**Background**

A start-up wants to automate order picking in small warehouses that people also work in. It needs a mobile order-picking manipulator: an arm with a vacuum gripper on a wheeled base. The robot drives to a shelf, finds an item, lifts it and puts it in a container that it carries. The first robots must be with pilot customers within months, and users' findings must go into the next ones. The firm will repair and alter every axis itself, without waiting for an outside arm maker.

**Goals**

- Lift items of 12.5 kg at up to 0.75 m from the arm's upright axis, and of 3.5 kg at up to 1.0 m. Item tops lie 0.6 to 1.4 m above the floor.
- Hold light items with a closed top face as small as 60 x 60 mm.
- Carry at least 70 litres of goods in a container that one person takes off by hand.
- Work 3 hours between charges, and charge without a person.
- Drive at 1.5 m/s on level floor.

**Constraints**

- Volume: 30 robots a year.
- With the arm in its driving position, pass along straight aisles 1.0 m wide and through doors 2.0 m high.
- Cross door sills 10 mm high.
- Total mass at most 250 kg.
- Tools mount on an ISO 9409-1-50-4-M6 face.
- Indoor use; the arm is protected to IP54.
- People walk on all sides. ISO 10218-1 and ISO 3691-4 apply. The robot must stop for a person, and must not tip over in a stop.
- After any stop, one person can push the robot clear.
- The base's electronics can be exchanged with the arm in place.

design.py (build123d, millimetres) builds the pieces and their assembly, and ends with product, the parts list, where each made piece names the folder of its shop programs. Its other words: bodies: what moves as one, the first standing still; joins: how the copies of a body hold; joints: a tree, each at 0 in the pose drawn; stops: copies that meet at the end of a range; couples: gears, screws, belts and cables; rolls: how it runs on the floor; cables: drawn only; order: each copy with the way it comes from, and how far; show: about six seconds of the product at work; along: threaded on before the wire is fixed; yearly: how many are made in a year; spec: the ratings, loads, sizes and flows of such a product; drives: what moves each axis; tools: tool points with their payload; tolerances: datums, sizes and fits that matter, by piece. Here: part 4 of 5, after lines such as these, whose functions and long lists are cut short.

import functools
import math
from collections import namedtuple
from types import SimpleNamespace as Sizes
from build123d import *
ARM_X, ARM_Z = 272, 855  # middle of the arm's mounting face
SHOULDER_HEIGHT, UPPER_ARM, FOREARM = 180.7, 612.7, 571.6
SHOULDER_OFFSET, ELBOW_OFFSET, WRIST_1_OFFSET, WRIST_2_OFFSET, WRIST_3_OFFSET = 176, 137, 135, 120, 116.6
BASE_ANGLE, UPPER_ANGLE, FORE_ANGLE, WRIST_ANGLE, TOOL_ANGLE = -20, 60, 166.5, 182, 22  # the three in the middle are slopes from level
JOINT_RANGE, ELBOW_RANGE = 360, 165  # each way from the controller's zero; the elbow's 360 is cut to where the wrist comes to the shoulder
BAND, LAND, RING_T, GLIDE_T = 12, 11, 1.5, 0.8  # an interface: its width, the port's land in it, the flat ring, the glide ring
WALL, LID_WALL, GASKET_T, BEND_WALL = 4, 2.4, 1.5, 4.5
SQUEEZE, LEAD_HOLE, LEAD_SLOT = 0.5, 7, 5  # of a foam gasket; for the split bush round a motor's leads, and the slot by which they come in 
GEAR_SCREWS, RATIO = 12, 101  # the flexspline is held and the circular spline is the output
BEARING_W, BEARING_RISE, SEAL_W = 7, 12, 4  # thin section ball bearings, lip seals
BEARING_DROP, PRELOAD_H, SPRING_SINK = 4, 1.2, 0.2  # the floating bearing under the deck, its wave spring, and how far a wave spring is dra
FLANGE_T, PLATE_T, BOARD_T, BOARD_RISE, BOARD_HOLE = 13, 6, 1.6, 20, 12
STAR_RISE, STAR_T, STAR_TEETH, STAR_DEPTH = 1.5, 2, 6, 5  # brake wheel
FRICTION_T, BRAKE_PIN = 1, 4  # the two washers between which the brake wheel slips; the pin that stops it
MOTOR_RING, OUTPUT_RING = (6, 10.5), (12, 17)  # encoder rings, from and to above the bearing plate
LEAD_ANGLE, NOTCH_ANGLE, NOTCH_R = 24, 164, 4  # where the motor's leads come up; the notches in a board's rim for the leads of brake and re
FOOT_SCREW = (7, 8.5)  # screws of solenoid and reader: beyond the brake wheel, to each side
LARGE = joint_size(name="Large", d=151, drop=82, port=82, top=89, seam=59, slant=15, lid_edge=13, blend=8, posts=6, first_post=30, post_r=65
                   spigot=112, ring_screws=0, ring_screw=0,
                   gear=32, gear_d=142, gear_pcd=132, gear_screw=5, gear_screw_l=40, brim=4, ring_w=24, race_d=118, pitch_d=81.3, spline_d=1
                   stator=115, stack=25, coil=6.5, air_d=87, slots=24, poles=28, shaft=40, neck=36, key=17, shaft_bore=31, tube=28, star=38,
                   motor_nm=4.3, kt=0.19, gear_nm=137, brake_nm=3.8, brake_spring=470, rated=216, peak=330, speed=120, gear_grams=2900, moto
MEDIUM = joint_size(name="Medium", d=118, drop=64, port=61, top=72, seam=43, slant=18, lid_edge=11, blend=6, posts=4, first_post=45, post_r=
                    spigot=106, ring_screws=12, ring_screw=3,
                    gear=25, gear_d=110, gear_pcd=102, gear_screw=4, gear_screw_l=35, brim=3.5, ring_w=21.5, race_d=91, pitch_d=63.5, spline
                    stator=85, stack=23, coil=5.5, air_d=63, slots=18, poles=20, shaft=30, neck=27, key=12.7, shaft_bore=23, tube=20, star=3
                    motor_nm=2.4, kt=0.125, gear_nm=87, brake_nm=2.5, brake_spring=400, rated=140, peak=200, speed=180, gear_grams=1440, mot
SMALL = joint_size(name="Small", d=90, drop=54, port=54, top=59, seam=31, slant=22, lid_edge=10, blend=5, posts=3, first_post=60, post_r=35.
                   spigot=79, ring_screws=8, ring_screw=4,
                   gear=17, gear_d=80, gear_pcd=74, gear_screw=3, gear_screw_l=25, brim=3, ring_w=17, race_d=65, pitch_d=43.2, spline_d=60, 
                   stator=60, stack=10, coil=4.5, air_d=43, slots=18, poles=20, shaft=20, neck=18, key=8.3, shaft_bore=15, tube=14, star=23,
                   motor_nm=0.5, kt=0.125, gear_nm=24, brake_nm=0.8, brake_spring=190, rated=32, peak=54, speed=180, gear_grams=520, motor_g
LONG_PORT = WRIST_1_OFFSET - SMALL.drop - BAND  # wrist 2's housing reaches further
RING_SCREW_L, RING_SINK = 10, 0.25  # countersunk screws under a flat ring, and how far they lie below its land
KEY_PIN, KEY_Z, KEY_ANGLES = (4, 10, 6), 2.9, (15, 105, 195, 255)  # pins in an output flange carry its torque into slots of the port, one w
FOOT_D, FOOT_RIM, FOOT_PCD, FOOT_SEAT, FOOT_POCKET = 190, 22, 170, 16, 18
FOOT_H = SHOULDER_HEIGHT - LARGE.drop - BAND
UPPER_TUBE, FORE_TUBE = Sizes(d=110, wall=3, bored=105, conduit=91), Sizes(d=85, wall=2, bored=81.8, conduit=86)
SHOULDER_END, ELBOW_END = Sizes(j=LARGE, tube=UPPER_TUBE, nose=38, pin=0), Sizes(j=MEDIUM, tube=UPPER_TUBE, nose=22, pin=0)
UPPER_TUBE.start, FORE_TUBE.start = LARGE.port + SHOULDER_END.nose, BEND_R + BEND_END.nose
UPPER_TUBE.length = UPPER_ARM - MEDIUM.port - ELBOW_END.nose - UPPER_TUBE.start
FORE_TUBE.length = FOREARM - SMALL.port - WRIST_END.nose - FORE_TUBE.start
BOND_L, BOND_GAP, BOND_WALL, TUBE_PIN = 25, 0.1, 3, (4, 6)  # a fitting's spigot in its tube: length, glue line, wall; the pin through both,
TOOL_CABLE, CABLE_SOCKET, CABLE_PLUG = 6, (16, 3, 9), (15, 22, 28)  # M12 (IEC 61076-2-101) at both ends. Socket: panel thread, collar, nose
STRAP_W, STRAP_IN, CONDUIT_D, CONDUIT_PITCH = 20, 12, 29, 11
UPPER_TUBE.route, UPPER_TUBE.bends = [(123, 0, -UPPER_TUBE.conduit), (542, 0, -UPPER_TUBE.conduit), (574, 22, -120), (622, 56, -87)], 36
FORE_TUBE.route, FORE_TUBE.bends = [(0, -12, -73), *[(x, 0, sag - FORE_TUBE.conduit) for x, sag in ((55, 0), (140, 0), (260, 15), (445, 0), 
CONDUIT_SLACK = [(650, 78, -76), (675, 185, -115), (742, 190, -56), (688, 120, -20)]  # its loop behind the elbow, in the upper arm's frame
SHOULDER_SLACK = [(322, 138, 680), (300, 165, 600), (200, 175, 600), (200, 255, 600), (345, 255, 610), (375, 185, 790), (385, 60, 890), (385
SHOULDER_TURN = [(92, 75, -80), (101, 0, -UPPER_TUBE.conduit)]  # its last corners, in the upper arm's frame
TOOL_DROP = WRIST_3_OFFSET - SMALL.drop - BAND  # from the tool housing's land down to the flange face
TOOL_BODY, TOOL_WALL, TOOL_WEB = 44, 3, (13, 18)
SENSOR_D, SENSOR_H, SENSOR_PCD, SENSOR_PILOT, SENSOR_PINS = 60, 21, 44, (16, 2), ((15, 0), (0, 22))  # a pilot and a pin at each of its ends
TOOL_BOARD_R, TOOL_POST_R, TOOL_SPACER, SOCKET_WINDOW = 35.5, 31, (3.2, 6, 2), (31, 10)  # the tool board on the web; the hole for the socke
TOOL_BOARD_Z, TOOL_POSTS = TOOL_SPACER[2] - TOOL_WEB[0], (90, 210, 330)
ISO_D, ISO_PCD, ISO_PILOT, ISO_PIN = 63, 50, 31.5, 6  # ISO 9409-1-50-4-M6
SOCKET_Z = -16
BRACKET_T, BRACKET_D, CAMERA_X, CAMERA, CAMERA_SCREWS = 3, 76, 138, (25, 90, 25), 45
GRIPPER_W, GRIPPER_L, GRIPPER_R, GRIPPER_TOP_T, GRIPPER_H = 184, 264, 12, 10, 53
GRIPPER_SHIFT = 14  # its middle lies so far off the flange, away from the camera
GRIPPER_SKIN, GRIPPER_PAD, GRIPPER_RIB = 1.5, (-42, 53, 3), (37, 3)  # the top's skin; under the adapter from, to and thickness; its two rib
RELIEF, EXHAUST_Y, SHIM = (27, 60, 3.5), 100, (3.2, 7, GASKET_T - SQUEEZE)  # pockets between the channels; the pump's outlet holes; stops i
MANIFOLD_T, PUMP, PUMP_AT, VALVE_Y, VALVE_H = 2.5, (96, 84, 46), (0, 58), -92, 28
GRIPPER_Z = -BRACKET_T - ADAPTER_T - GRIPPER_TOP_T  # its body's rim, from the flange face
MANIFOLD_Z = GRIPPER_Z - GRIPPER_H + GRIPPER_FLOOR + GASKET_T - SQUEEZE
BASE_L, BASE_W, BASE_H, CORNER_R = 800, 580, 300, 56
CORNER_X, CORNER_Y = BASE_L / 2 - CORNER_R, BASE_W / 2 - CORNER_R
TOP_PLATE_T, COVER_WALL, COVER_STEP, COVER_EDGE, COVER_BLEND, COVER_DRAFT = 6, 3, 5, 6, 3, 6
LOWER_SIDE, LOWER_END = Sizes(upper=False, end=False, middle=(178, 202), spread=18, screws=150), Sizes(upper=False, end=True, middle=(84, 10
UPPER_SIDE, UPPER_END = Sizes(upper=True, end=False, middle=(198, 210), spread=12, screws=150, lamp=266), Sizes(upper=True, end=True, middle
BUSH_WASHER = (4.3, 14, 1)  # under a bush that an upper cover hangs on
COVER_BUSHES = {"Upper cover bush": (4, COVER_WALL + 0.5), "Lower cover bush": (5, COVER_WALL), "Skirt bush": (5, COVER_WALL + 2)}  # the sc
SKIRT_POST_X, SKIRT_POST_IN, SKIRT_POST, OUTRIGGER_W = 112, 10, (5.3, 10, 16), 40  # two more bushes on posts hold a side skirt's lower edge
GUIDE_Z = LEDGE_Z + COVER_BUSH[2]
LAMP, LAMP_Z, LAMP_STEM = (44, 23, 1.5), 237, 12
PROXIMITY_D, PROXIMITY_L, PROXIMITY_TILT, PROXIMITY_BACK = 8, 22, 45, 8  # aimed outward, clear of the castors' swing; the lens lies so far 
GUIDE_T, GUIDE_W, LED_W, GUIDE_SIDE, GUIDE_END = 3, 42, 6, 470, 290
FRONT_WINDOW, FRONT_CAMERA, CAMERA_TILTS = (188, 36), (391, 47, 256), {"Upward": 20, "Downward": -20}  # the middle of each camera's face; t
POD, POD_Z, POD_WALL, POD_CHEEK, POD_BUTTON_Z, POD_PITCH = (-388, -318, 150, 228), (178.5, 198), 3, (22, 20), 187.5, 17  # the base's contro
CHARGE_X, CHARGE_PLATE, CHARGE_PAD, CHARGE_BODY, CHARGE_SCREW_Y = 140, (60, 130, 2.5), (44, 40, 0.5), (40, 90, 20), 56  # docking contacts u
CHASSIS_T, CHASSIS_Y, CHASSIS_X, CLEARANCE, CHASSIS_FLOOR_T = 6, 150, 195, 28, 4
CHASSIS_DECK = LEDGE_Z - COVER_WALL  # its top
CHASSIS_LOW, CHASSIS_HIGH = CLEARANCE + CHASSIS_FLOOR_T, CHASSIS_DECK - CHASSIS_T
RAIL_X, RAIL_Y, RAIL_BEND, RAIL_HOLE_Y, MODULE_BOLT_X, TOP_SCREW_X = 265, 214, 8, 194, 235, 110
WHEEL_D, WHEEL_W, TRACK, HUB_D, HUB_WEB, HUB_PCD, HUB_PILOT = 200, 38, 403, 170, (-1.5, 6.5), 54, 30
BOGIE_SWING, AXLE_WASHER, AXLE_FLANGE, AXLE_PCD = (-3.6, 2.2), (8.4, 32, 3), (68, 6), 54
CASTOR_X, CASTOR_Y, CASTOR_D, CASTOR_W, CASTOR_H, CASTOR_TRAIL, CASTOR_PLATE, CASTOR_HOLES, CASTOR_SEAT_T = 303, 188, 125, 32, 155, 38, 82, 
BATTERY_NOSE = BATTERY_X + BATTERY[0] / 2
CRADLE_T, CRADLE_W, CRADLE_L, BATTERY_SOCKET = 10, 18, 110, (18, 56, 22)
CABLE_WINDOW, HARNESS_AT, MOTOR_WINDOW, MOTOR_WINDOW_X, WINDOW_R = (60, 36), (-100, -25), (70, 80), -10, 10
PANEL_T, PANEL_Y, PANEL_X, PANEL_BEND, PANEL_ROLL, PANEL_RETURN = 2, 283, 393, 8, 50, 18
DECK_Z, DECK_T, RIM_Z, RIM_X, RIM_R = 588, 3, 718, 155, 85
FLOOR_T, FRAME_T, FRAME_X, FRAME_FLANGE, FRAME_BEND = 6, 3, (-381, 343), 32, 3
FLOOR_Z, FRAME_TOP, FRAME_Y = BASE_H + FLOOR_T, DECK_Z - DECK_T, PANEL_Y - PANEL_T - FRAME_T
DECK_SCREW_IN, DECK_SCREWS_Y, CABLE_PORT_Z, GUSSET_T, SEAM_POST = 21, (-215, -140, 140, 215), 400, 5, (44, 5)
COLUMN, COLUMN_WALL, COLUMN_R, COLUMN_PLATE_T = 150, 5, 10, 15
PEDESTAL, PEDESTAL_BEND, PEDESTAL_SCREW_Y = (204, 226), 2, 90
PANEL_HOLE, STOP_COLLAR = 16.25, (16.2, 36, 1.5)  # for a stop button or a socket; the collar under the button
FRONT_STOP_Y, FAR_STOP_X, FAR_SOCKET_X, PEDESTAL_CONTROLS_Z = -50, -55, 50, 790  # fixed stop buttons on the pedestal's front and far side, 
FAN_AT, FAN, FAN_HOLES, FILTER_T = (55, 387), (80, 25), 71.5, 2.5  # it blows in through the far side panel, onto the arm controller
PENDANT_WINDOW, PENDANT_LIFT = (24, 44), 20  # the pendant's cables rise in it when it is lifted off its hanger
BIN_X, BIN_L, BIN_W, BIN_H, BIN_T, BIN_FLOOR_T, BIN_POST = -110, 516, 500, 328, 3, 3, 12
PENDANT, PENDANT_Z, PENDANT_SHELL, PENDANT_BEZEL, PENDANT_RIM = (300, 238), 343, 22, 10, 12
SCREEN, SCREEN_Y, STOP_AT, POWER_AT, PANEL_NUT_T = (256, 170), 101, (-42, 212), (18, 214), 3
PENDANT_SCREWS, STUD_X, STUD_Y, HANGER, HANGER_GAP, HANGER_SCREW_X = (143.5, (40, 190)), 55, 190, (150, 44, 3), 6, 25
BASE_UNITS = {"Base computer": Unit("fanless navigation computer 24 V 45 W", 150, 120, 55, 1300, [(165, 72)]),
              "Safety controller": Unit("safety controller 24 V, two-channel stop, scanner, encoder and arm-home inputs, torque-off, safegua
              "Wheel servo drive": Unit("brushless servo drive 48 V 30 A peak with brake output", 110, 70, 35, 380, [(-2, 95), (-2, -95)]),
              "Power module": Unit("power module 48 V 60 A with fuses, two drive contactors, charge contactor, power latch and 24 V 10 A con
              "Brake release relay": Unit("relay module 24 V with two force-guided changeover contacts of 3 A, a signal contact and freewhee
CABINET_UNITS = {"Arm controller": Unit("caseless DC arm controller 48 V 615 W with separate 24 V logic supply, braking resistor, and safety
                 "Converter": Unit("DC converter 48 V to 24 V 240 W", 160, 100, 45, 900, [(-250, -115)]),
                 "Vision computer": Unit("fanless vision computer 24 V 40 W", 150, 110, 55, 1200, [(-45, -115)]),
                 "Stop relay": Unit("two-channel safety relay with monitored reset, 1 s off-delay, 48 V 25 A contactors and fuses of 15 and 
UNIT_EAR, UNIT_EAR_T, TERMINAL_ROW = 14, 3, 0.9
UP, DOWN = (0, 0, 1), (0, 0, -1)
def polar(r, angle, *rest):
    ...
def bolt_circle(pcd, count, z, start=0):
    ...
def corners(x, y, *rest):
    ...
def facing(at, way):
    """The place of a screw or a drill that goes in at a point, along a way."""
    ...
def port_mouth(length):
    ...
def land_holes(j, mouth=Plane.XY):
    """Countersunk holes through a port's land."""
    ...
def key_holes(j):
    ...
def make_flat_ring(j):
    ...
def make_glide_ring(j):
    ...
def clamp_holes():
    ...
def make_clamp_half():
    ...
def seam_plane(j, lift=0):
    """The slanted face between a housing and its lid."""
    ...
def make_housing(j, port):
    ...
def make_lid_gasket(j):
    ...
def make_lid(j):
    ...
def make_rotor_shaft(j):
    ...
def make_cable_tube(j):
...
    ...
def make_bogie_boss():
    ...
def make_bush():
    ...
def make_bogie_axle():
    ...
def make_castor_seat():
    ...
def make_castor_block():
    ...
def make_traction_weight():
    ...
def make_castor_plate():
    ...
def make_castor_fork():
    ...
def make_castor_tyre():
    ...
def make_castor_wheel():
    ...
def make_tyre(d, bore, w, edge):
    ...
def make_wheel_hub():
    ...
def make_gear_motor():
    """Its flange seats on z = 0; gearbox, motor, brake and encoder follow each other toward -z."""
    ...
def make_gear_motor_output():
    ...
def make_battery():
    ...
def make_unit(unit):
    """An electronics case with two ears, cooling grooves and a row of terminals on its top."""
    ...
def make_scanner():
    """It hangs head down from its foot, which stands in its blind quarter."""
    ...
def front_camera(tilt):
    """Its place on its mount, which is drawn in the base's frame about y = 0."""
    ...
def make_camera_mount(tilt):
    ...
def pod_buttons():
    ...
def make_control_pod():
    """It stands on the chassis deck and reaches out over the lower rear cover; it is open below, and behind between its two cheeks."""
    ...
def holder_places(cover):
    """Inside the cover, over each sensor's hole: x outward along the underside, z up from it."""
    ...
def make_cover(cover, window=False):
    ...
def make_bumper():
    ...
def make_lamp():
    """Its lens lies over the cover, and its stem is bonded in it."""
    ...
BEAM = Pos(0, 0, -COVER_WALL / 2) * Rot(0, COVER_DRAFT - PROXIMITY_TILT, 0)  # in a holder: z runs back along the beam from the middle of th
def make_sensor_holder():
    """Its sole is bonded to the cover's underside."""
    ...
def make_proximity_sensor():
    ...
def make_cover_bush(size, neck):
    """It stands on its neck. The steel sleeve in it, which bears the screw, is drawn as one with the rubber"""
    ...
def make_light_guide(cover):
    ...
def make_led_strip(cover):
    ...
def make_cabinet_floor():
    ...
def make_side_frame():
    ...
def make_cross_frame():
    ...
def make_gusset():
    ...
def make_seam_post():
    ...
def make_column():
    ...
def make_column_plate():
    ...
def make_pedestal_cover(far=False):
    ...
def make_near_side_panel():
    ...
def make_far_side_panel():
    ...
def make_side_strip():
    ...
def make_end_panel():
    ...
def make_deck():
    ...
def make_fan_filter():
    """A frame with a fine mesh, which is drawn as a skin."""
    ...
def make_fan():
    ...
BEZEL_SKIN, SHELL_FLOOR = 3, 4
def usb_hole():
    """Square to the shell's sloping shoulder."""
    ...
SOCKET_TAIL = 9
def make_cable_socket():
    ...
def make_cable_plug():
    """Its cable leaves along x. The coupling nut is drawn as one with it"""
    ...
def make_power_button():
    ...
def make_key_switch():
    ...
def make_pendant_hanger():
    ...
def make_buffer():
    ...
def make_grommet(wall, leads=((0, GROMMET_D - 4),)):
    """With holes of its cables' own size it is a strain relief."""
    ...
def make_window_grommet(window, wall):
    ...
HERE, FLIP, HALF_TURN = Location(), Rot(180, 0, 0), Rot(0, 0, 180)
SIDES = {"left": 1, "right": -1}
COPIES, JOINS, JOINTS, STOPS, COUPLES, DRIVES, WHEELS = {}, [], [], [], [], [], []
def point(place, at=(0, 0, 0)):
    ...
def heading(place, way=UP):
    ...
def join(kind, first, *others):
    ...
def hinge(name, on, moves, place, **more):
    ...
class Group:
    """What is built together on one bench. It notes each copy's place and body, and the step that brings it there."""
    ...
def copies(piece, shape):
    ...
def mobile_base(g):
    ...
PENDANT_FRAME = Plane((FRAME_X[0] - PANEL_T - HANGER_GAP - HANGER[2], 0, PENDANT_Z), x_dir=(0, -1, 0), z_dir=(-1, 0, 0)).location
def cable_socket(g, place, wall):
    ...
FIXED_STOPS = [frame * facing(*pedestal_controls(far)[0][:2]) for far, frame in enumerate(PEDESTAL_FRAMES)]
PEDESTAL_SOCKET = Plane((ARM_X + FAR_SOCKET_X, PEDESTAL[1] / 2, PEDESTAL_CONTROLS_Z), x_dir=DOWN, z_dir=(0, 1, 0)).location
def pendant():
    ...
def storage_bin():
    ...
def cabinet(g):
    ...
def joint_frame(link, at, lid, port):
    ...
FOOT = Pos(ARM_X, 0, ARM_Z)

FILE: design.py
LINK_1 = FOOT * Rot(0, 0, BASE_ANGLE) * Pos(0, 0, SHOULDER_HEIGHT)
LINK_2 = LINK_1 * Pos(0, -SHOULDER_OFFSET, 0) * Rot(0, -UPPER_ANGLE, 0)
LINK_3 = LINK_2 * Pos(UPPER_ARM, ELBOW_OFFSET, 0) * Rot(0, UPPER_ANGLE - FORE_ANGLE, 0)
LINK_4 = LINK_3 * Pos(FOREARM, -WRIST_1_OFFSET, 0) * Rot(0, FORE_ANGLE - WRIST_ANGLE, 0)
J1 = joint_frame(LINK_1, (0, 0, 0), UP, (0, -1, 0))
J2 = joint_frame(LINK_2, (0, 0, 0), (0, -1, 0), (1, 0, 0))
J3 = joint_frame(LINK_2, (UPPER_ARM, 0, 0), (0, -1, 0), (-1, 0, 0))
J4 = joint_frame(LINK_3, (FOREARM, 0, 0), (0, 1, 0), (-1, 0, 0))
J5 = joint_frame(LINK_4, (0, 0, 0), (-1, 0, 0), (0, 1, 0))
J6 = joint_frame(LINK_4, (WRIST_2_OFFSET, 0, 0), DOWN, (-1, 0, 0))
BEND = joint_frame(LINK_3, (0, 0, 0), (0, -1, 0), (1, 0, 0))
TOOL_MOUTH = J6 * Pos(0, 0, -SMALL.drop - BAND) * Rot(0, 0, 180 + TOOL_ANGLE)
FLANGE = TOOL_MOUTH * Pos(0, 0, -TOOL_DROP)
GRIPPER = FLANGE * Pos(-GRIPPER_SHIFT, 0, 0)
TOP_SOCKET = GRIPPER * Pos(*GRIPPER_SOCKET, GRIPPER_Z + GRIPPER_TOP_T) * Rot(0, 0, -70)


def mouth_of(frame, port):
    return frame * port_mouth(port).location


# An axis: its size, its housing's place, port and body, the mouth and body that its output goes into, and the angle that it stands at
ArmAxis = namedtuple("ArmAxis", "name j frame port body mouth output angle")
AXES = [ArmAxis("base", LARGE, J1, LARGE.port, "shoulder link", FOOT * Pos(0, 0, FOOT_H), "base", BASE_ANGLE),
        ArmAxis("shoulder", LARGE, J2, LARGE.port, "upper arm", mouth_of(J1, LARGE.port), "shoulder link", UPPER_ANGLE),
        ArmAxis("elbow", MEDIUM, J3, MEDIUM.port, "upper arm", BEND * BEND_MOUTHS[1].location, "forearm", FORE_ANGLE - UPPER_ANGLE),
        ArmAxis("wrist 1", SMALL, J4, SMALL.port, "forearm", mouth_of(J5, LONG_PORT), "wrist 1 link", FORE_ANGLE - WRIST_ANGLE),
        ArmAxis("wrist 2", SMALL, J5, LONG_PORT, "wrist 1 link", mouth_of(J6, SMALL.port), "wrist 2 link", 90),
        ArmAxis("wrist 3", SMALL, J6, SMALL.port, "wrist 2 link", TOOL_MOUTH, "tool", TOOL_ANGLE)]


def joint_module(axis):
    j, rotor = axis.j, f"{axis.name} rotor"
    g, out = Group(f"{axis.name} joint", axis.frame, axis.body), axis.frame.inverse() * axis.mouth
    turned_out = out * Pos(0, 0, j.drop + BAND)

    def of_size(piece):
        return f"{j.name} {piece}"

    housing = g.put(of_size("housing") if axis.port == j.port else "Wrist 2 housing")
    join("press", housing, g.put(of_size("shaft seal"), Pos(0, 0, j.seat), DOWN))
    stator, _ = g.put_unit([(of_size("motor stator"), g.body), (of_size("motor windings"), g.body)])
    join("glue", housing, stator)

    r = Group(rotor, axis.frame, rotor)
    shaft, magnets = r.put(of_size("rotor shaft")), r.put(of_size("motor rotor"), way=DOWN)
    join("glue", shaft, magnets)
    rear, _ = r.put_unit([(of_size("bearing inner ring"), rotor), (of_size("bearing outer ring"), g.body)], Pos(0, 0, j.deck - BEARING_DROP))
    g.add(r)
    g.put(of_size("bearing spring"), Pos(0, 0, j.deck - BEARING_DROP + BEARING_W - SPRING_SINK))  # this outer ring slides in the plate as the joint warms
    g.put(of_size("bearing plate"))
    g.put("Lead bush", Pos(polar(j.lead_r, LEAD_ANGLE, j.plate)), travel=20)
    g.put_all(f"Standoff M3x{BOARD_RISE}", [Pos(polar(j.post_r, a, j.plate)) for a in j.post_angles])

    flexspline, _, _, spline, wave = g.put_unit([(of_size("flexspline"), g.body), (of_size("cross roller outer ring"), g.body), (of_size("cross roller inner ring"), axis.output, turned_out),
                                            (of_size("circular spline"), axis.output, turned_out), (of_size("wave generator"), rotor)], way=DOWN)
    g.screw("Cap", j.gear_screw, j.gear_screw_l, bolt_circle(j.gear_pcd, GEAR_SCREWS, j.face + j.spline_w, 15), UP)
    front, seated = g.put_unit([(of_size("bearing inner ring"), rotor), (of_size("bearing outer ring"), axis.output)], out * Pos(0, 0, FLANGE_T - BEARING_W), DOWN)
    o = Group(f"{axis.name} output", axis.mouth, axis.output)
    flange, tube = o.put(of_size("output flange")), o.put(of_size("cable tube"), Pos(0, 0, j.drop + BAND), DOWN, 160)
    join("press", flange, tube, *o.press_pins("Dowel 4x10", key_holes(j)))
    join("glue", flange, seated)  # retaining compound
    g.add(o, DOWN)
    g.screw_in("Cap", j.gear_screw, j.spline_screw_l, output_flange_holes(j), out, axis.output)

    g.put(of_size("glide ring"), Pos(0, 0, -j.drop - GLIDE_T), DOWN)
    star = f"{axis.name} brake wheel"
    g.put(of_size("friction washer"), Pos(0, 0, j.plate + STAR_RISE - FRICTION_T), body=rotor)
    wheel = g.put(of_size("brake wheel"), Pos(0, 0, j.plate + STAR_RISE), body=star)
    washer = g.put(of_size("friction washer"), Pos(0, 0, j.plate + STAR_RISE + STAR_T), body=rotor)
    g.put(of_size("brake spring"), Pos(0, 0, j.plate + BRAKE_SPRING_Z - SPRING_SINK), body=rotor)
    g.put(of_size("motor encoder ring"), Pos(0, 0, j.plate + MOTOR_RING[0]), body=rotor)
    join("press", shaft, rear, front, wave)
    join("glue", tube, g.put(of_size("output encoder ring"), turned_out * Pos(0, 0, j.plate + OUTPUT_RING[0]), body=axis.output))
    g.put(of_size("brake solenoid"), beside_star(j, j.brake_angle))
    g.put("Encoder reader", beside_star(j, -j.brake_angle))
    g.screw("Cap", 3, 6, foot_screws(j, j.brake_angle, 2) + foot_screws(j, -j.brake_angle, 2), DOWN)
    g.put(of_size("drive board"), Pos(0, 0, j.board))
    g.put_all(f"Standoff M3x{j.lid_post}", [Pos(polar(j.post_r, a, j.board + BOARD_T)) for a in j.post_angles])

    reach = ELBOW_RANGE if axis.name == "elbow" else JOINT_RANGE
    carried = AXES.index(axis) < 2  # the base's and the shoulder's housings turn on their outputs
    hinge(axis.name, *((axis.output, axis.body) if carried else (axis.body, axis.output)), axis.frame, range=[-reach - axis.angle, reach - axis.angle])
    hinge(rotor, axis.body, rotor, axis.frame)
    hinge(star, rotor, star, axis.frame * Pos(0, 0, j.plate + STAR_RISE), holds_by=[washer, wheel])
    COUPLES.append({"follows": rotor, "drive": axis.name, "ratio": -RATIO if carried else RATIO, "between": [wave, flexspline if carried else spline], "unit": True})
    DRIVES.append({"joint": axis.name, "by": [stator, magnets], "rated": j.rated, "peak": j.peak, "speed": j.speed, "brake": True})
    return g


def close_joint(g, axis):
    """The lids go on last, when the harness has been drawn through the arm and plugged in."""
    j = axis.j
    g.put(f"{j.name} lid gasket", axis.frame * seam_plane(j).location, (math.sin(math.radians(j.slant)), 0, math.cos(math.radians(j.slant))), body=axis.body)
    g.put(f"{j.name} lid", axis.frame, body=axis.body)
    g.screw("Cap", 3, 8, [polar(j.post_r, a, j.boss + 3) for a in j.post_angles], DOWN, axis.frame, room=j.top - j.boss + 5, body=axis.body)


def fasten(g, j, mouth, body, gripped):
    """Makes an interface fast, by the clamp or by screws all round, and draws the flat ring over it."""
    if j.ring_screws:
        g.screw_in("Countersunk", j.ring_screw, RING_SCREW_L, land_holes(j), mouth, body)
    else:
        places = [mouth * Pos(0, 0, LAND / 2) * turn for turn in (HERE, HALF_TURN)]
        for place in places:
            join("clamp", g.put("Clamp half", place, (0, 1, 0), body=body), *gripped)
        for place in places:
            g.screw_in("Cap", 4, 16, clamp_holes(), place, body)
    g.steps.append({"put": [g.copy(f"{j.name} flat ring", mouth, body)], "in_place": "opened"})  # it waits on the housing, and is stretched back over the seam


def strap_places(link, tube):
    return [link * Plane((tube.start + x, 0, 0), x_dir=DOWN, z_dir=(1, 0, 0)).location for x in (STRAP_IN, tube.length - STRAP_IN)]


def bonded_tube(name, body, link, tube, ends):
    """Each fitting is bonded in, and pinned from inside before the epoxy sets. The straps cover the pins."""
    g, straps = Group(f"{name} tube", body=body), strap_places(link, tube)
    start = straps[0] * Pos(0, 0, -STRAP_IN)
    pipe = g.put(f"{name} tube", start)
    join("clamp", pipe, *[g.put(f"{name} conduit clip", place, way, 40) for place, way in zip(straps, (DOWN, UP))])
    for (piece, mouth), hole in zip(ends, tube_holes(tube)):
        fitting = g.put(piece, mouth, DOWN)
        join("glue", pipe, fitting)
        pin = g.copy("Dowel 4x6", start * facing(hole.at, hole.way) * Pos(0, 0, -TUBE_PIN[1] - 0.2))
        g.steps.append({"put": [pin], "path": [heading(start, Vector(hole.way) * 25), heading(mouth, (0, 0, -80))]})
        join("press", fitting, pin)
        if piece == "Shoulder fitting":
            join("press", fitting, *g.press_pins("Dowel 4x10", key_holes(LARGE), mouth))
    return g


def gripper():
    g = Group("gripper", GRIPPER * Pos(0, 0, GRIPPER_Z), "tool")
    g.put("Gripper body")
    manifold = Pos(0, 0, MANIFOLD_Z - GRIPPER_Z)
    g.put("Manifold gasket", manifold * Pos(0, 0, SQUEEZE - GASKET_T))
    g.put_all("Shim washer", [manifold * Pos(*p, -SHIM[2]) for p in MANIFOLD_SCREWS])
    g.put("Manifold plate", manifold)
    top = manifold * Pos(0, 0, MANIFOLD_T)
    g.screw("Cap", 3, 8, [(*p, 0) for p in MANIFOLD_SCREWS], DOWN, top)
    g.put_all("Vacuum valve", [top * Pos(x, VALVE_Y) for x in CUP_ROWS])
    g.put("Vacuum pump", top * Pos(PUMP_AT))
    control = g.put("Vacuum control", top * Pos(VACUUM_CONTROL_AT))
    g.screw("Cap", 3, 5, gripper_unit_screws(2), DOWN, top)
    join("glue", control, g.put("Tool hub", top * Pos(*VACUUM_CONTROL_AT, VACUUM_CONTROL[2])))  # by foam tape
    places = [Pos(x, y, -GRIPPER_H) for x, y in CUPS]
    for fitting, cup in zip(g.put_all("Cup fitting", places, DOWN, 30), g.put_all("Suction cup", places, DOWN, 30)):
        join("press", fitting, cup)
    return g


def tool():
    g, flange = Group("tool", TOOL_MOUTH, "tool"), Pos(0, 0, -TOOL_DROP)
    housing = g.put("Tool housing")
    g.put("Tool socket", facing((SMALL.r, 0, SOCKET_Z), (-1, 0, 0)), travel=30)
    join("press", housing, g.put("Dowel 4x10", Pos(*SENSOR_PINS[0], -TOOL_WEB[0] - KEY_PIN[1]), DOWN, 40))
    g.put("Force sensor", Pos(0, 0, -TOOL_WEB[1]), DOWN)
    g.screw_in("Countersunk", 4, 12, tool_housing_holes()[:6])
    posts = [polar(TOOL_POST_R, a) for a in TOOL_POSTS]
    g.put_all("Board spacer", [Pos(*p, -TOOL_WEB[0]) for p in posts], travel=40)
    g.put("Tool board", Pos(0, 0, TOOL_BOARD_Z))
    g.screw("Cap", 3, 8, [(*p, TOOL_BOARD_Z + BOARD_T) for p in posts], DOWN)
    f = Group("tool flange", FLANGE, "tool")
    face = f.put("Tool flange")
    join("press", face, *f.press_pins("Dowel 4x10", tool_flange_holes()[1:2]))
    g.add(f, DOWN)
    g.screw_in("Cap", 5, 12, tool_flange_holes(), flange)
    join("press", face, g.put("Dowel 6x16", flange * Pos(polar(ISO_PCD / 2, 180, -9)), DOWN))
    under = flange * Pos(0, 0, -BRACKET_T)
    g.put("Camera bracket", under, DOWN)
    g.put("Tool adapter", under, DOWN)
    g.screw_in("Cap", 6, 20, adapter_holes(), under)
    g.put("Depth camera", under * Pos(CAMERA_X, 0, 0), DOWN)
    g.screw("Cap", 3, 6, [h.at for h in camera_holes()], DOWN, flange * Pos(CAMERA_X, 0, 0))
    top = flange * Pos(-GRIPPER_SHIFT, 0, GRIPPER_Z)
    cover = g.put("Gripper top", top, DOWN)
    g.screw("Cap", 5, 10, adapter_screws(GRIPPER_TOP_T - GRIPPER_PAD[2], GRIPPER_SHIFT), UP, top)
    join("snap", cover, g.put("Gripper strain relief", top * Pos(*GRIPPER_PORT, GRIPPER_TOP_T - GRIPPER_SKIN), DOWN, 20))
    cable_socket(g, TOOL_MOUTH.inverse() * TOP_SOCKET, GRIPPER_SKIN)
    g.add(gripper(), DOWN)
    g.screw_in("Countersunk", 4, 16, gripper_top_holes(), top)
    return g


def arm(g):
    base, shoulder, elbow, wrist_1, wrist_2, wrist_3 = AXES
    join("press", "Column plate-1", *g.put_all("Dowel 8x20", [FOOT * Pos(x, y, z - 12) for x, y, z in bolt_circle(FOOT_PCD, 2, 0)], travel=40))
    foot = g.put("Foot", FOOT)
    seats = bolt_circle(FOOT_PCD, 4, FOOT_SEAT, 45)
    g.put_all("Washer M8", [FOOT * Pos(p) for p in seats])
    g.screw("Cap", 8, 30, [(x, y, z + 1.6) for x, y, z in seats], DOWN, FOOT)

    g.add(joint_module(base))
    fasten(g, LARGE, base.mouth, base.output, (foot, "Large output flange-1"))
    g.add(joint_module(shoulder))
    fasten(g, LARGE, shoulder.mouth, shoulder.output, ("Large housing-1", "Large output flange-2"))

    ends = {"Shoulder fitting": mouth_of(J2, LARGE.port), "Elbow fitting": mouth_of(J3, MEDIUM.port)}
    g.add(bonded_tube("Upper arm", "upper arm", LINK_2, UPPER_TUBE, ends.items()), heading(LINK_2, (1, 0, 0)))
    fasten(g, LARGE, ends["Shoulder fitting"], "upper arm", ("Large housing-2", "Shoulder fitting-1"))
    g.add(joint_module(elbow), (-1, 0, 0))
    fasten(g, MEDIUM, ends["Elbow fitting"], "upper arm", ())

    g.put("Elbow bend", BEND, DOWN, body="forearm")
    fasten(g, MEDIUM, elbow.mouth, "forearm", ())
    ends = {"Bend fitting": BEND * BEND_MOUTHS[0].location, "Wrist fitting": mouth_of(J4, SMALL.port)}
    g.add(bonded_tube("Forearm", "forearm", LINK_3, FORE_TUBE, ends.items()), heading(LINK_3, (1, 0, 0)))
    fasten(g, MEDIUM, ends["Bend fitting"], "forearm", ())
    g.add(joint_module(wrist_1), (-1, 0, 0))
    fasten(g, SMALL, ends["Wrist fitting"], "forearm", ())
    for before, axis in ((wrist_1, wrist_2), (wrist_2, wrist_3)):
        g.add(joint_module(axis), (-1, 0, 0))
        fasten(g, SMALL, before.mouth, before.output, ())
    g.add(tool(), DOWN)
    fasten(g, SMALL, TOOL_MOUTH, "tool", ())
    for axis in AXES:
        close_joint(g, axis)

    for name, body, link in (("Upper arm", "upper arm", LINK_2), ("Forearm", "forearm", LINK_3)):
        conduit = g.copy(f"{name} conduit", link, body)
        g.steps.append({"put": [conduit], "in_place": "threaded"})
        join("clamp", conduit, f"{name} conduit clip-1", f"{name} conduit clip-2")
    for socket, body in ((PEDESTAL_SOCKET, "base"), (TOP_SOCKET, "tool")):
        g.put("Tool cable plug", socket * Pos(0, 0, CABLE_SOCKET[1]), travel=15, body=body)


ROBOT = Group("robot")
mobile_base(ROBOT)
cabinet(ROBOT)
arm(ROBOT)
ROBOT.add(pendant(), (0, 1, 0), 60)
ROBOT.add(storage_bin())
ROBOT.steps[-1] = {"put": ["@bin"], "path": [[0, 0, 8], [-BIN_L - 80, 0, 0]]}  # it slides in under the shoulder


# But for the single cores of the battery, the charging contacts and the arm, each is a sheathed cable with all the cores that its load needs.
CABLES, TERMINALS_USED = [], {}
BEND_RATIO = 3.5  # a bend's radius, in diameters
TRUNK_Z, LOOM_Z, ROOF_Z, WINDOW_Z = 285, 277, 490, RAIL_PORT[2]  # the heights at which cables run in the base and the cabinet


def on(body, place, *points, radius=0):
    """Corners of a cable's way; radius: of its bends there, where it follows a conduit."""
    return [(body, Vector(point(place, p)), radius) for p in points]


def fixed(*points):
    return on("base", HERE, *points)


def cable(d, *runs, finish="black rubber"):
    """A cable along straight runs, with its corners rounded as far as they leave room."""
    bodies, stops, radii = zip(*[stop for run in runs for stop in run])
    ways = [(b - a).normalized() for a, b in zip(stops, stops[1:])]
    wanted = [0, *[max(radius, BEND_RATIO * d) * math.tan(math.radians(a.get_angle(b)) / 2) for a, b, radius in zip(ways, ways[1:], radii[1:])], 0]
    room = [1, *[min(1, (b - a).length / max(u + v, 0.1)) for a, b, u, v in zip(stops, stops[1:], wanted, wanted[1:])], 1]
    through = []
    for k, (body, stop) in enumerate(zip(bodies, stops)):
        back = wanted[k] * min(room[k], room[k + 1])
        for way, step in ((ways[max(k - 1, 0)], -back), (ways[min(k, len(ways) - 1)], back)):
            at = point(HERE, stop + way * step)
            if not through or math.dist(at, through[-1][1]) > 0.5:
                through.append([body, at, heading(HERE, way)])
    CABLES.append({"d": d, "finish": finish, "through": through})


def terminal(name, d, z, copy=0):
    """Down from the height z to the next free terminal of a unit."""
    unit, floor = (BASE_UNITS[name], CHASSIS_DECK) if name in BASE_UNITS else (CABINET_UNITS[name], FLOOR_Z)
    used = TERMINALS_USED[name, copy] = TERMINALS_USED.get((name, copy), 0) + d + 1
    x, y = unit.places[copy][0] + TERMINAL_ROW * unit.l / 2 - used + d / 2, unit.places[copy][1] + 10 - unit.w / 2
    return fixed((x, y, z), (x, y, floor + unit.h))


def link_units(d, source, load, z, copy=0, finish="black rubber"):
    cable(d, terminal(source, d, z)[::-1], terminal(load, d, z, copy), finish=finish)


def through_end(way, y, z=WINDOW_Z):
    """In through the window in the front or the rear of the chassis, and up to the loom."""
    return fixed((way * (RAIL_X + 17), y, z), (way * (RAIL_X - 17), y, z), (way * (RAIL_X - 17), y, LOOM_Z))


def through_rail(side, x):
    return fixed((x, side * (CHASSIS_Y + 25), WINDOW_Z), (x, side * (CHASSIS_Y - 12), WINDOW_Z), (x, side * (CHASSIS_Y - 12), LOOM_Z))


def base_cables():
    pole, top = BATTERY_NOSE + BATTERY_SOCKET[0] / 2, CHASSIS_LOW + CRADLE_T + BATTERY_SOCKET[2]
    for y, colour in ((4, "red"), (-4, "black")):  # single cores of 10 mm2
        cable(6, fixed((pole, y, top), (pole, y, top + 30), (pole + 20, y, top + 80), (pole + 20, y, TRUNK_Z)), terminal("Power module", 6, TRUNK_Z), finish=f"{colour} rubber")
        cable(5, fixed((CHARGE_X, y, CLEARANCE + CHARGE_BODY[2]), (CHARGE_X, y, 120), (14, y, 120), (14, y, TRUNK_Z)), terminal("Power module", 5, TRUNK_Z), finish=f"{colour} rubber")  # 6 mm2
    cable(3, fixed((pole, 14, top), (pole, 14, top + 30), (pole + 20, 11, top + 80), (pole + 20, 11, LOOM_Z)), terminal("Power module", 3, LOOM_Z))  # the pack's signal pins
    for k, ((x, y, z), unit) in enumerate(zip(pod_buttons(), ("Power module", "Power module", "Safety controller", "Brake release relay"))):
        lane, gap = 6 * k - 9, sum(POD[2:]) / 2 + 3 * k - 4.5
        cable(2, fixed((x + 18, y, z), (x + 24, y, z), (POD[1] - POD_CHEEK[0] - 4, gap, z), (-RAIL_X - 24, gap, z), (-RAIL_X - 24, lane + 30, z)), through_end(-1, lane, WINDOW_Z - 9), terminal(unit, 2, LOOM_Z))
    for copy, (name, side) in enumerate(SIDES.items()):
        for d, x, y, z in ((6, 0, 35, 138), (4, 12, 22, 131)):  # the motor's phases; its encoder
            cable(d, on(f"{name} bogie", HERE, (x, side * y, z)), fixed((x, side * y, 245)), terminal("Wheel servo drive", d, 245, copy))
        cable(3, on(f"{name} bogie", HERE, (-10, side * 26, 131.5)), fixed((-10, side * 26, 245)), terminal("Brake release relay", 3, 245))  # its brake
        link_units(3, "Brake release relay", "Wheel servo drive", LOOM_Z, copy)
        link_units(7, "Power module", "Wheel servo drive", TRUNK_Z, copy)
        link_units(3, "Base computer", "Wheel servo drive", LOOM_Z, copy)
        link_units(4, "Safety controller", "Wheel servo drive", LOOM_Z, copy, "yellow rubber")
    link_units(4, "Power module", "Base computer", LOOM_Z)
    link_units(4, "Power module", "Safety controller", LOOM_Z, finish="yellow rubber")
    link_units(3, "Base computer", "Safety controller", LOOM_Z)
    link_units(3, "Power module", "Brake release relay", LOOM_Z)
    link_units(3, "Brake release relay", "Safety controller", LOOM_Z, finish="yellow rubber")

    for way, place in zip((1, -1), scanner_places()):
        cable(4, on("base", place, (-38, -47, WINDOW_Z - CHASSIS_DECK), (-38, -190, WINDOW_Z - CHASSIS_DECK)), through_end(way, 0), terminal("Safety controller", 4, LOOM_Z), finish="yellow rubber")
        cable(3, fixed((way * (CORNER_X + 0.5), -way * 6, GUIDE_Z + GUIDE_T / 2), (way * (RAIL_X + 17), -way * 6, GUIDE_Z + GUIDE_T / 2)), through_end(way, -way * 6), terminal("Power module", 3, LOOM_Z))
        cable(3, fixed(*[(110, way * y, z) for y, z in ((CORNER_Y + 0.5, GUIDE_Z + GUIDE_T / 2), (CHASSIS_Y + 25, GUIDE_Z + GUIDE_T / 2), (CHASSIS_Y + 25, WINDOW_Z))]), through_rail(way, 10), terminal("Power module", 3, LOOM_Z))
    for tilt, side in zip(CAMERA_TILTS.values(), SIDES.values()):
        (x, _, z), y = point(front_camera(tilt), (0, 0, -CAMERA[2] / 2)), FRONT_CAMERA[1] + CAMERA[1] / 2
        cable(3, fixed((x, side * y, z), (x, side * (y + 18), z), (RAIL_X + 17, side * (y + 18), WINDOW_Z)), through_end(1, side * 10), terminal("Base computer", 3, LOOM_Z))

    stem = CORNER_R - COVER_STEP - LAMP_STEM
    for way, side in corners(1, 1):
        cable(3, fixed((way * UPPER_SIDE.lamp, side * (CORNER_Y + stem), LAMP_Z), (way * UPPER_SIDE.lamp, side * (CHASSIS_Y + 25), LAMP_Z)), through_rail(side, way * 18), terminal("Power module", 3, LOOM_Z))
        cable(3, fixed((way * (CORNER_X + stem), side * UPPER_END.lamp, LAMP_Z), (way * (RAIL_X + 17), side * UPPER_END.lamp, LAMP_Z)), through_end(way, side * 15), terminal("Power module", 3, LOOM_Z))
        for cover, lane in ((LOWER_END, 20), (LOWER_SIDE, 24)):
            frame = cover_place(cover, way if cover.end else side)
            sensor = next(s for s in (frame * place * BEAM * Pos(0, 0, PROXIMITY_BACK) for place in holder_places(cover)) if way * s.position.X > 0 < side * s.position.Y)
            x, y, z = way * (CORNER_X + lane - 12), side * (lane + 68), CHASSIS_HIGH - 10
            round_castor = [] if cover.end else [(x, side * (CORNER_Y + 14), z)]
            cable(2.5, on("base", sensor, (0, 0, PROXIMITY_L), (0, 0, PROXIMITY_L + 10)), fixed(*round_castor, (x, y, z), (way * CASTOR_X, y, z), (way * CASTOR_X, y, WINDOW_Z)),
                  through_end(way, side * lane), terminal("Base computer", 2.5, LOOM_Z))

def cabinet_cables():
    risers = ((9, "Power module", "Stop relay", 420, "black"), (5, "Base computer", "Vision computer", 420, "grey"), (4, "Safety controller", "Stop relay", 420, "yellow"),
              (5, "Safety controller", "Arm controller", ROOF_Z, "yellow"))  # the last carries safe home, safeguard stop and reduced speed, each on two channels
    for k, (d, source, load, z, colour) in enumerate(risers):
        x, y = HARNESS_AT[0] + 9 * (k - 1), HARNESS_AT[1]
        cable(d, terminal(source, d, TRUNK_Z)[::-1], fixed((x, y, TRUNK_Z), (x, y, z)), terminal(load, d, z), finish=f"{colour} rubber")
    link_units(9, "Stop relay", "Arm controller", ROOF_Z)
    link_units(4, "Stop relay", "Arm controller", ROOF_Z, finish="yellow rubber")
    link_units(5, "Stop relay", "Converter", 405)
    link_units(4, "Converter", "Vision computer", 385)
    link_units(5, "Vision computer", "Arm controller", ROOF_Z, finish="grey rubber")
    link_units(4, "Converter", "Arm controller", ROOF_Z + 8)
    x, y, z = FAN_AT[0], PANEL_Y - PANEL_T - FILTER_T - FAN[1] / 2, FAN_AT[1] + FAN[0] / 2
    cable(3, fixed((x, y, z), (x, y, ROOF_Z + 15), (x + 90, y - 50, ROOF_Z + 15), (x + 90, 120, ROOF_Z + 15)), terminal("Converter", 3, ROOF_Z + 15))  # with length to spare, for taking the panel off

    port, back = CABLE_PORT_Z - PENDANT_Z, PENDANT_SHELL + PENDANT_BEZEL - BEZEL_SKIN - 16

    def spare(x, y):
        """A loop behind the end panel, which is drawn out when the pendant is taken off its hanger."""
        return fixed(*[(FRAME_X[0] + x, *p) for p in ((y, ROOF_Z), (-200, ROOF_Z), (-200, 335), (-70, 335), (-70, CABLE_PORT_Z), (y, CABLE_PORT_Z))])

    cable(6, terminal("Arm controller", 6, ROOF_Z)[::-1], spare(26, -2), on("base", PENDANT_FRAME, (2, port, back)))
    cable(3, terminal("Stop relay", 3, ROOF_Z)[::-1], spare(12, 3), on("base", PENDANT_FRAME, (-3, port, 10), (STOP_AT[0], STOP_AT[1] - 60, 10), (STOP_AT[0], STOP_AT[1] - 7, 10)), finish="yellow rubber")
    cable(2, on("base", PENDANT_FRAME, (POWER_AT[0], SCREEN_Y + 55, back + 5), (POWER_AT[0], POWER_AT[1] - 5, back + 5)))
    socket = PENDANT_FRAME * facing(*usb_hole()[:2])
    cable(2, on("base", socket, (0, 0, -14), (0, 0, -30)), on("base", PENDANT_FRAME, (70, SCREEN_Y + 75, back + 3), (70, SCREEN_Y + 55, back + 3)))


HARNESS = ("red rubber", "black rubber", "grey rubber")  # two power cores and the twisted bus pair
BUS_D, LANE = 2, 2.4


def off_plug(plug, k, count, z):
    """The k-th of a plug's wires, on a board whose top lies at z: where it ends in the socket, and where it leaves the plug."""
    kind, x, y = plug
    aside = (k - (count - 1) / 2) * kind.pitch
    return [(x + reach, y + aside, z + kind.high) for reach in (-2, kind.ahead)] if kind.ahead else [(x + aside, y, z + kind.high)]


def from_plug(plugs, end, k, z, to):
    """A core of the harness from its plug to over the place where it goes down."""
    plug = plugs[end if k < 2 else f"{end} bus"]
    start = off_plug(plug, k % 2, 2 - k // 2, z)
    x, y, high = start[-1]
    return [*start, (*to, high)] if plug[0].ahead else [*start, (x, y, high + 7), (*to, high + 7)]


def by_tube(axis, k):
    """From a board over to the hollow shaft, and down it to its mouth."""
    j = axis.j
    lane = (0, (k - 1) * LANE)
    return on(axis.body, axis.frame, *from_plug(board_plugs(j), "tube", k, j.board + BOARD_T, lane)) + on(axis.output, axis.frame, (*lane, j.face - FLANGE_T + 6))


def by_port(axis, k):
    """From a board down past the motor and into the side port."""
    j = axis.j
    lane = (j.flat + 2, (-4, 1, -8)[k])
    return on(axis.body, axis.frame, *from_plug(board_plugs(j), "port", k, j.board + BOARD_T, lane), (*lane, 2 * k - 2))


def joint_leads(axis):
    """Those of motor, brake and reader come up round the board's rim."""
    j, plugs, top = axis.j, board_plugs(axis.j), axis.j.board + BOARD_T
    for k, colour in enumerate(("red", "yellow", "blue")):
        bush, gap = Vector(polar(j.lead_r, LEAD_ANGLE)) + Vector(polar(0.58 * j.core, 120 * k)), (j.flat + 1, 4 + j.core * k)
        x, y, z = off_plug(plugs["motor"], k, 3, top)[-1]
        turn = (x + 7 + k / 2, y, z) if plugs["motor"][0].ahead else (x, y, z + 5.3)
        cable(j.core, on(axis.body, axis.frame, (bush.X, bush.Y, j.stack_z + j.stack + j.coil), (bush.X, bush.Y, j.plate + 9), (*gap, j.plate + 9), (*gap, turn[2]), turn, off_plug(plugs["motor"], k, 3, top)[0]), finish=f"{colour} rubber")
    for plug, side in (("brake", 1), ("reader", -1)):
        notch, (x, y, z) = polar(board_rim(j) - 1.7, side * NOTCH_ANGLE), off_plug(plugs[plug], 0, 1, top)[0]
        cable(1.5, on(axis.body, axis.frame * beside_star(j, side * j.brake_angle), (FOOT_SCREW[0], side * 4.5, 10)), on(axis.body, axis.frame, (*notch, j.plate + 10), (*notch, z + 5.5), (x, y, z + 5.5), (x, y, z)))


def arm_cables():
    base, shoulder, elbow, wrist_1, wrist_2, wrist_3 = AXES
    top = TOOL_BOARD_Z + BOARD_T
    for k, finish in enumerate(HARNESS):
        (heavy, light), z = (LARGE.core, SMALL.core) if k < 2 else (BUS_D, BUS_D), CABLE_PORT_Z + (k - 1) * LANE
        cable(heavy, by_tube(base, k), fixed((ARM_X + k * LANE, 0, z), (140, 0, z), (140, 0, ROOF_Z)), terminal("Arm controller", heavy, ROOF_Z), finish=finish)
        cable(heavy, by_tube(shoulder, k), by_port(base, k)[::-1], finish=finish)
        cable(heavy, by_port(shoulder, k), by_port(elbow, k)[::-1], finish=finish)
        cable(light, by_tube(elbow, k), on("forearm", BEND, (0, (k - 1) * LANE, 0)), by_port(wrist_1, k)[::-1], finish=finish)
        cable(light, by_tube(wrist_1, k), by_port(wrist_2, k)[::-1], finish=finish)
        cable(light, by_tube(wrist_2, k), by_port(wrist_3, k)[::-1], finish=finish)
        cable(light, by_tube(wrist_3, k), on("tool", TOOL_MOUTH, *from_plug(TOOL_PLUGS, "tube", k, top, (0, (k - 1) * LANE))[::-1]), finish=finish)
    (kind, x, y), window = TOOL_PLUGS["socket"], SOCKET_WINDOW[0] + 0.4
    cable(1.5, on("tool", TOOL_MOUTH, (SMALL.r - 9, 0, SOCKET_Z), (window, 0, SOCKET_Z), (window, 0, top + kind.high), (x, y, top + kind.high)))  # a ribbon of eight
    kind, x, y = TOOL_PLUGS["sensor"]
    cable(1.5, on("tool", TOOL_MOUTH, (x, 3.5, SENSOR_PILOT[1] - TOOL_WEB[1]), (x, 3.5, top + kind.high), (x, y, top + kind.high)))
    for axis in AXES:
        joint_leads(axis)


def pedestal_cables():
    """They come down between the column and its covers, with length to spare for taking a cover off, and through the cross frame's windows."""
    gap, low, window = (COLUMN + PEDESTAL[1]) / 4, ROOF_Z - 10, 150
    for button, side, x in zip(FIXED_STOPS, (-1, 1), (ARM_X, ARM_X + FAR_STOP_X + 15)):
        u, v, z = point(button, (0, 0, -18))
        round_column = [(u, side * gap, z - 80)] * (side < 0)
        cable(3, fixed((u, v, z - 7), (u, v, z - 40), *round_column, (x, side * gap, DECK_Z + 40), (x, side * gap, ROOF_Z + 40), (x, side * window, low), (160, side * window, low)), terminal("Stop relay", 3, low), finish="yellow rubber")
    x, z = ARM_X + FAR_SOCKET_X, PEDESTAL_CONTROLS_Z
    cable(5, on("base", PEDESTAL_SOCKET, (0, 0, -SOCKET_TAIL)), fixed((x, gap - 12, z), (x, gap - 12, DECK_Z - 20), (x - 30, window, ROOF_Z + 22), (160, window, ROOF_Z + 22)), terminal("Vision computer", 5, ROOF_Z + 22))


def tool_cables():
    top = GRIPPER * Pos(0, 0, MANIFOLD_Z + MANIFOLD_T)
    (x, y), hub, under = GRIPPER_PORT, MANIFOLD_Z + MANIFOLD_T + VACUUM_CONTROL[2] + TOOL_HUB[2], -BRACKET_T - 1.8
    hose, outlet = CONDUIT_D - 3, [(CABLE_PLUG[2] + more, 0, CABLE_SOCKET[1] + CABLE_PLUG[1]) for more in (0, 40)]
    slack = on("upper arm", LINK_2, *CONDUIT_SLACK[:2], radius=BEND_RATIO * hose) + on("forearm", LINK_2, *CONDUIT_SLACK[2:], radius=BEND_RATIO * hose)
    cable(TOOL_CABLE, on("base", PEDESTAL_SOCKET, outlet[0]), on("base", HERE, *SHOULDER_SLACK[:-1], radius=80), on("shoulder link", HERE, SHOULDER_SLACK[-1], radius=80),
          on("upper arm", LINK_2, *SHOULDER_TURN, *UPPER_TUBE.route[1:], radius=UPPER_TUBE.bends), slack,
          on("forearm", LINK_3, *FORE_TUBE.route, (535, 0, -FORE_TUBE.conduit - 4), radius=45), on("wrist 1 link", LINK_4, (0, 100, -80), (70, 80, -72), radius=90),
          on("wrist 2 link", LINK_4, (155, 62, -30), (190, 58, 35), radius=90), on("tool", TOP_SOCKET, *outlet[::-1], radius=40))
    cable(hose, on("upper arm", LINK_2, UPPER_TUBE.route[-1]), slack, on("forearm", LINK_3, FORE_TUBE.route[0]))  # the conduit's loop, drawn smooth
    cable(5, on("tool", TOP_SOCKET, (0, 0, -SOCKET_TAIL)), on("tool", GRIPPER, (*GRIPPER_SOCKET, hub)))
    cable(3, on("tool", FLANGE, (CAMERA_X - CAMERA[0] / 2, 0, under - 1), (62, 0, under)), on("tool", GRIPPER, (x, y, under), (x, y, hub - TOOL_HUB[2] / 2), (TOOL_HUB[0] / 2, y, hub - TOOL_HUB[2] / 2)))
    near, far = VACUUM_CONTROL_AT[1] + VACUUM_CONTROL[1] / 2, VACUUM_CONTROL_AT[1] - VACUUM_CONTROL[1] / 2
    level, middle = VACUUM_CONTROL[2] + TOOL_HUB[2] / 2, VACUUM_CONTROL_AT[1]
    cable(2, on("tool", top, (-TOOL_HUB[0] / 2, middle, level), (-28, middle, level), (-28, middle, 7), (-VACUUM_CONTROL[0] / 2, middle, 7)))
    cable(3, on("tool", top, (10, near, 12), (10, PUMP_AT[1] - PUMP[1] / 2 + 1, 12)))
    for row in CUP_ROWS:
        start, valve = Vector(math.copysign(18, row), far, 12), Vector(row, VALVE_Y, 12)
        cable(2, on("tool", top, start, valve + (start - valve).normalized() * 8))
        side, port, high = math.copysign(1, row), PUMP_AT[1] + 4 + abs(row) / 3, VALVE_H + 13  # the hose from this valve to the pump's head
        cable(4, on("tool", top, (row, VALVE_Y, VALVE_H), (row, VALVE_Y, high), (row / 5 + side * 61, 0, high), (row / 5 + side * 61, port, 20), (side * PUMP[0] / 2, port, 20)), finish="blue plastic")


base_cables()
cabinet_cables()
pedestal_cables()
arm_cables()
tool_cables()

if __name__ == "__main__":
    assembly = Compound(children=[
        *copies("Chassis floor", make_chassis_floor()),  # Chassis floor
        *copies("Chassis web", make_chassis_web()),  # Chassis web
        *copies("Chassis bulkhead", make_chassis_bulkhead()),  # Chassis bulkhead
        *copies("Battery cradle", make_battery_cradle()),  # Battery cradle
        *copies("Chassis deck", make_chassis_deck()),  # Chassis deck
        *copies("Castor block", make_castor_block()),  # Castor block
        *copies("Chassis rail", make_chassis_rail()),  # Chassis rail
        *copies("Chassis end", make_chassis_end()),  # Chassis end
        *copies("Window grommet 70x80x6", make_window_grommet(MOTOR_WINDOW, CHASSIS_T)),  # Window grommet 70x80x6
        *copies("Window grommet 60x36x6", make_window_grommet(CABLE_WINDOW, CHASSIS_T)),  # Window grommet 60x36x6
        *copies("Window grommet 60x36x4", make_window_grommet(CABLE_WINDOW, CHASSIS_FLOOR_T)),  # Window grommet 60x36x4
        *copies("Battery socket", make_battery_socket()),  # Battery socket
        *copies("Charging contacts", make_charge_contacts()),  # Charging contacts
        *copies("Bogie axle", make_bogie_axle()),  # Bogie axle
        *copies("Bogie arm", make_bogie_arm()),  # Bogie arm
        *copies("Bogie boss", make_bogie_boss()),  # Bogie boss
        *copies("Castor seat", make_castor_seat()),  # Castor seat
        *copies("Bogie bush", make_bush()),  # Bogie bush
        *copies("Traction weight", make_traction_weight()),  # Traction weight
        *copies("Castor plate", make_castor_plate()),  # Castor plate
        *copies("Castor fork", make_castor_fork()),  # Castor fork
        *copies("Castor wheel", make_castor_wheel()),  # Castor wheel
        *copies("Castor tyre", make_castor_tyre()),  # Castor tyre
        *copies("Wheel gear motor", make_gear_motor()),  # Wheel gear motor
        *copies("Wheel gear motor output", make_gear_motor_output()),  # Wheel gear motor output
        *copies("Wheel hub", make_wheel_hub()),  # Wheel hub
        *copies("Drive tyre", make_tyre(WHEEL_D, HUB_D, WHEEL_W, 5)),  # Drive tyre
        *copies("Axle washer", make_ring(*AXLE_WASHER)),  # Axle washer
        *copies("Battery", make_battery()),  # Battery
        *copies("Base computer", make_unit(BASE_UNITS["Base computer"])),  # Base computer
        *copies("Safety controller", make_unit(BASE_UNITS["Safety controller"])),  # Safety controller
        *copies("Wheel servo drive", make_unit(BASE_UNITS["Wheel servo drive"])),  # Wheel servo drive
        *copies("Power module", make_unit(BASE_UNITS["Power module"])),  # Power module
        *copies("Brake release relay", make_unit(BASE_UNITS["Brake release relay"])),  # Brake release relay
        *copies("Safety scanner", make_scanner()),  # Safety scanner
        *copies("Lower side cover", make_cover(LOWER_SIDE)),  # Lower side cover
        *copies("Proximity sensor", make_proximity_sensor()),  # Proximity sensor
        *copies("Sensor holder", make_sensor_holder()),  # Sensor holder
        *copies("Skirt post", make_ring(*SKIRT_POST)),  # Skirt post
        *copies("Skirt bush", make_cover_bush(*COVER_BUSHES["Skirt bush"])),  # Skirt bush
        *copies("Lower cover bush", make_cover_bush(*COVER_BUSHES["Lower cover bush"])),  # Lower cover bush
        *copies("Upper cover bush", make_cover_bush(*COVER_BUSHES["Upper cover bush"])),  # Upper cover bush
        *copies("Bush washer", make_ring(*BUSH_WASHER)),  # Bush washer
        *copies("Side light guide", make_light_guide(LOWER_SIDE)),  # Side light guide
        *copies("Side light strip", make_led_strip(LOWER_SIDE)),  # Side light strip
        *copies("Lower end cover", make_cover(LOWER_END)),  # Lower end cover
        *copies("End light guide", make_light_guide(LOWER_END)),  # End light guide
        *copies("End light strip", make_led_strip(LOWER_END)),  # End light strip
        *copies("Control pod", make_control_pod()),  # Control pod
        *copies("Main key switch", make_key_switch()),  # Main key switch
        *copies("Reset button", make_power_button()),  # Reset button
        *copies("Brake release button", make_power_button()),  # Brake release button
        *copies("Top plate", make_top_plate()),  # Top plate
        *copies("Upward camera mount", make_camera_mount(CAMERA_TILTS["Upward"])),  # Upward camera mount
        *copies("Downward camera mount", make_camera_mount(CAMERA_TILTS["Downward"])),  # Downward camera mount
        *copies("Depth camera", make_depth_camera()),  # Depth camera
        *copies("Corner bumper", make_bumper()),  # Corner bumper
        *copies("Upper side cover", make_cover(UPPER_SIDE)),  # Upper side cover
        *copies("Signal lamp", make_lamp()),  # Signal lamp
        *copies("Upper front cover", make_cover(UPPER_END, window=True)),  # Upper front cover
        *copies("Upper rear cover", make_cover(UPPER_END)),  # Upper rear cover
        *copies("Cabinet floor", make_cabinet_floor()),  # Cabinet floor
        *copies("Column", make_column()),  # Column
        *copies("Column plate", make_column_plate()),  # Column plate
        *copies("Cross frame", make_cross_frame()),  # Cross frame
        *copies("Gusset", make_gusset()),  # Gusset
        *copies("Side frame", make_side_frame()),  # Side frame
        *copies("Seam post", make_seam_post()),  # Seam post
        *copies("Grommet 16x5", make_grommet(COLUMN_WALL)),  # Grommet 16x5
        *copies("Arm controller", make_unit(CABINET_UNITS["Arm controller"])),  # Arm controller
        *copies("Converter", make_unit(CABINET_UNITS["Converter"])),  # Converter
        *copies("Vision computer", make_unit(CABINET_UNITS["Vision computer"])),  # Vision computer
        *copies("Stop relay", make_unit(CABINET_UNITS["Stop relay"])),  # Stop relay
        *copies("Deck", make_deck()),  # Deck
        *copies("Fan filter", make_fan_filter()),  # Fan filter
        *copies("Fan", make_fan()),  # Fan
        *copies("Pedestal cover", make_pedestal_cover()),  # Pedestal cover
        *copies("Far pedestal cover", make_pedestal_cover(far=True)),  # Far pedestal cover
        *copies("Tool cable socket", make_cable_socket()),  # Tool cable socket
        *copies("Tool cable plug", make_cable_plug()),  # Tool cable plug
        *copies("Stop collar", make_ring(*STOP_COLLAR)),  # Stop collar
        *copies("End panel", make_end_panel()),  # End panel
        *copies("Pendant buffer", make_buffer()),  # Pendant buffer
        *copies("Window grommet 24x44x2", make_window_grommet(PENDANT_WINDOW, PANEL_T)),  # Window grommet 24x44x2
        *copies("Hanger spacer", make_ring(4.3, 8, HANGER_GAP)),  # Hanger spacer
        *copies("Pendant hanger", make_pendant_hanger()),  # Pendant hanger
        *copies("Near side panel", make_near_side_panel()),  # Near side panel
        *copies("Side strip", make_side_strip()),  # Side strip
        *copies("Far side panel", make_far_side_panel()),  # Far side panel
        *copies("Foot", make_foot()),  # Foot
        *copies("Large housing", make_housing(LARGE, LARGE.port)),  # Large housing
        *copies("Large shaft seal", make_shaft_seal(LARGE)),  # Large shaft seal
        *copies("Large motor stator", make_stator(LARGE)),  # Large motor stator
        *copies("Large motor windings", make_windings(LARGE)),  # Large motor windings
        *copies("Large rotor shaft", make_rotor_shaft(LARGE)),  # Large rotor shaft
        *copies("Large motor rotor", make_rotor(LARGE)),  # Large motor rotor
        *copies("Large bearing inner ring", make_inner_ring(LARGE)),  # Large bearing inner ring
        *copies("Large bearing outer ring", make_outer_ring(LARGE)),  # Large bearing outer ring
        *copies("Large bearing spring", make_preload_spring(LARGE)),  # Large bearing spring
        *copies("Large bearing plate", make_bearing_plate(LARGE)),  # Large bearing plate
        *copies("Lead bush", make_lead_bush()),  # Lead bush
        *copies("Large flexspline", make_flexspline(LARGE)),  # Large flexspline
        *copies("Large cross roller outer ring", make_roller_outer_ring(LARGE)),  # Large cross roller outer ring
        *copies("Large cross roller inner ring", make_roller_inner_ring(LARGE)),  # Large cross roller inner ring
        *copies("Large circular spline", make_circular_spline(LARGE)),  # Large circular spline
        *copies("Large wave generator", make_wave_generator(LARGE)),  # Large wave generator
        *copies("Large output flange", make_output_flange(LARGE)),  # Large output flange
        *copies("Large cable tube", make_cable_tube(LARGE)),  # Large cable tube
        *copies("Large glide ring", make_glide_ring(LARGE)),  # Large glide ring
        *copies("Large brake wheel", make_brake_wheel(LARGE)),  # Large brake wheel
        *copies("Large friction washer", make_friction_washer(LARGE)),  # Large friction washer
        *copies("Large brake spring", make_wave_spring(LARGE)),  # Large brake spring
        *copies("Large motor encoder ring", make_motor_encoder(LARGE)),  # Large motor encoder ring
        *copies("Large output encoder ring", make_output_encoder(LARGE)),  # Large output encoder ring
        *copies("Large brake solenoid", make_brake_solenoid()),  # Large brake solenoid
        *copies("Encoder reader", make_encoder_reader()),  # Encoder reader
        *copies("Large drive board", make_drive_board(LARGE)),  # Large drive board
        *copies("Large lid gasket", make_lid_gasket(LARGE)),  # Large lid gasket
        *copies("Large lid", make_lid(LARGE)),  # Large lid
        *copies("Clamp half", make_clamp_half()),  # Clamp half
        *copies("Large flat ring", make_flat_ring(LARGE)),  # Large flat ring
        *copies("Upper arm tube", make_tube(UPPER_TUBE)),  # Upper arm tube
        *copies("Upper arm conduit clip", make_conduit_strap(UPPER_TUBE)),  # Upper arm conduit clip
        *copies("Shoulder fitting", make_fitting(SHOULDER_END)),  # Shoulder fitting
        *copies("Elbow fitting", make_fitting(ELBOW_END)),  # Elbow fitting
        *copies("Medium housing", make_housing(MEDIUM, MEDIUM.port)),  # Medium housing
        *copies("Medium shaft seal", make_shaft_seal(MEDIUM)),  # Medium shaft seal
        *copies("Medium motor stator", make_stator(MEDIUM)),  # Medium motor stator
        *copies("Medium motor windings", make_windings(MEDIUM)),  # Medium motor windings
        *copies("Medium rotor shaft", make_rotor_shaft(MEDIUM)),  # Medium rotor shaft
        *copies("Medium motor rotor", make_rotor(MEDIUM)),  # Medium motor rotor
        *copies("Medium bearing inner ring", make_inner_ring(MEDIUM)),  # Medium bearing inner ring
        *copies("Medium bearing outer ring", make_outer_ring(MEDIUM)),  # Medium bearing outer ring
        *copies("Medium bearing spring", make_preload_spring(MEDIUM)),  # Medium bearing spring
        *copies("Medium bearing plate", make_bearing_plate(MEDIUM)),  # Medium bearing plate
        *copies("Medium flexspline", make_flexspline(MEDIUM)),  # Medium flexspline
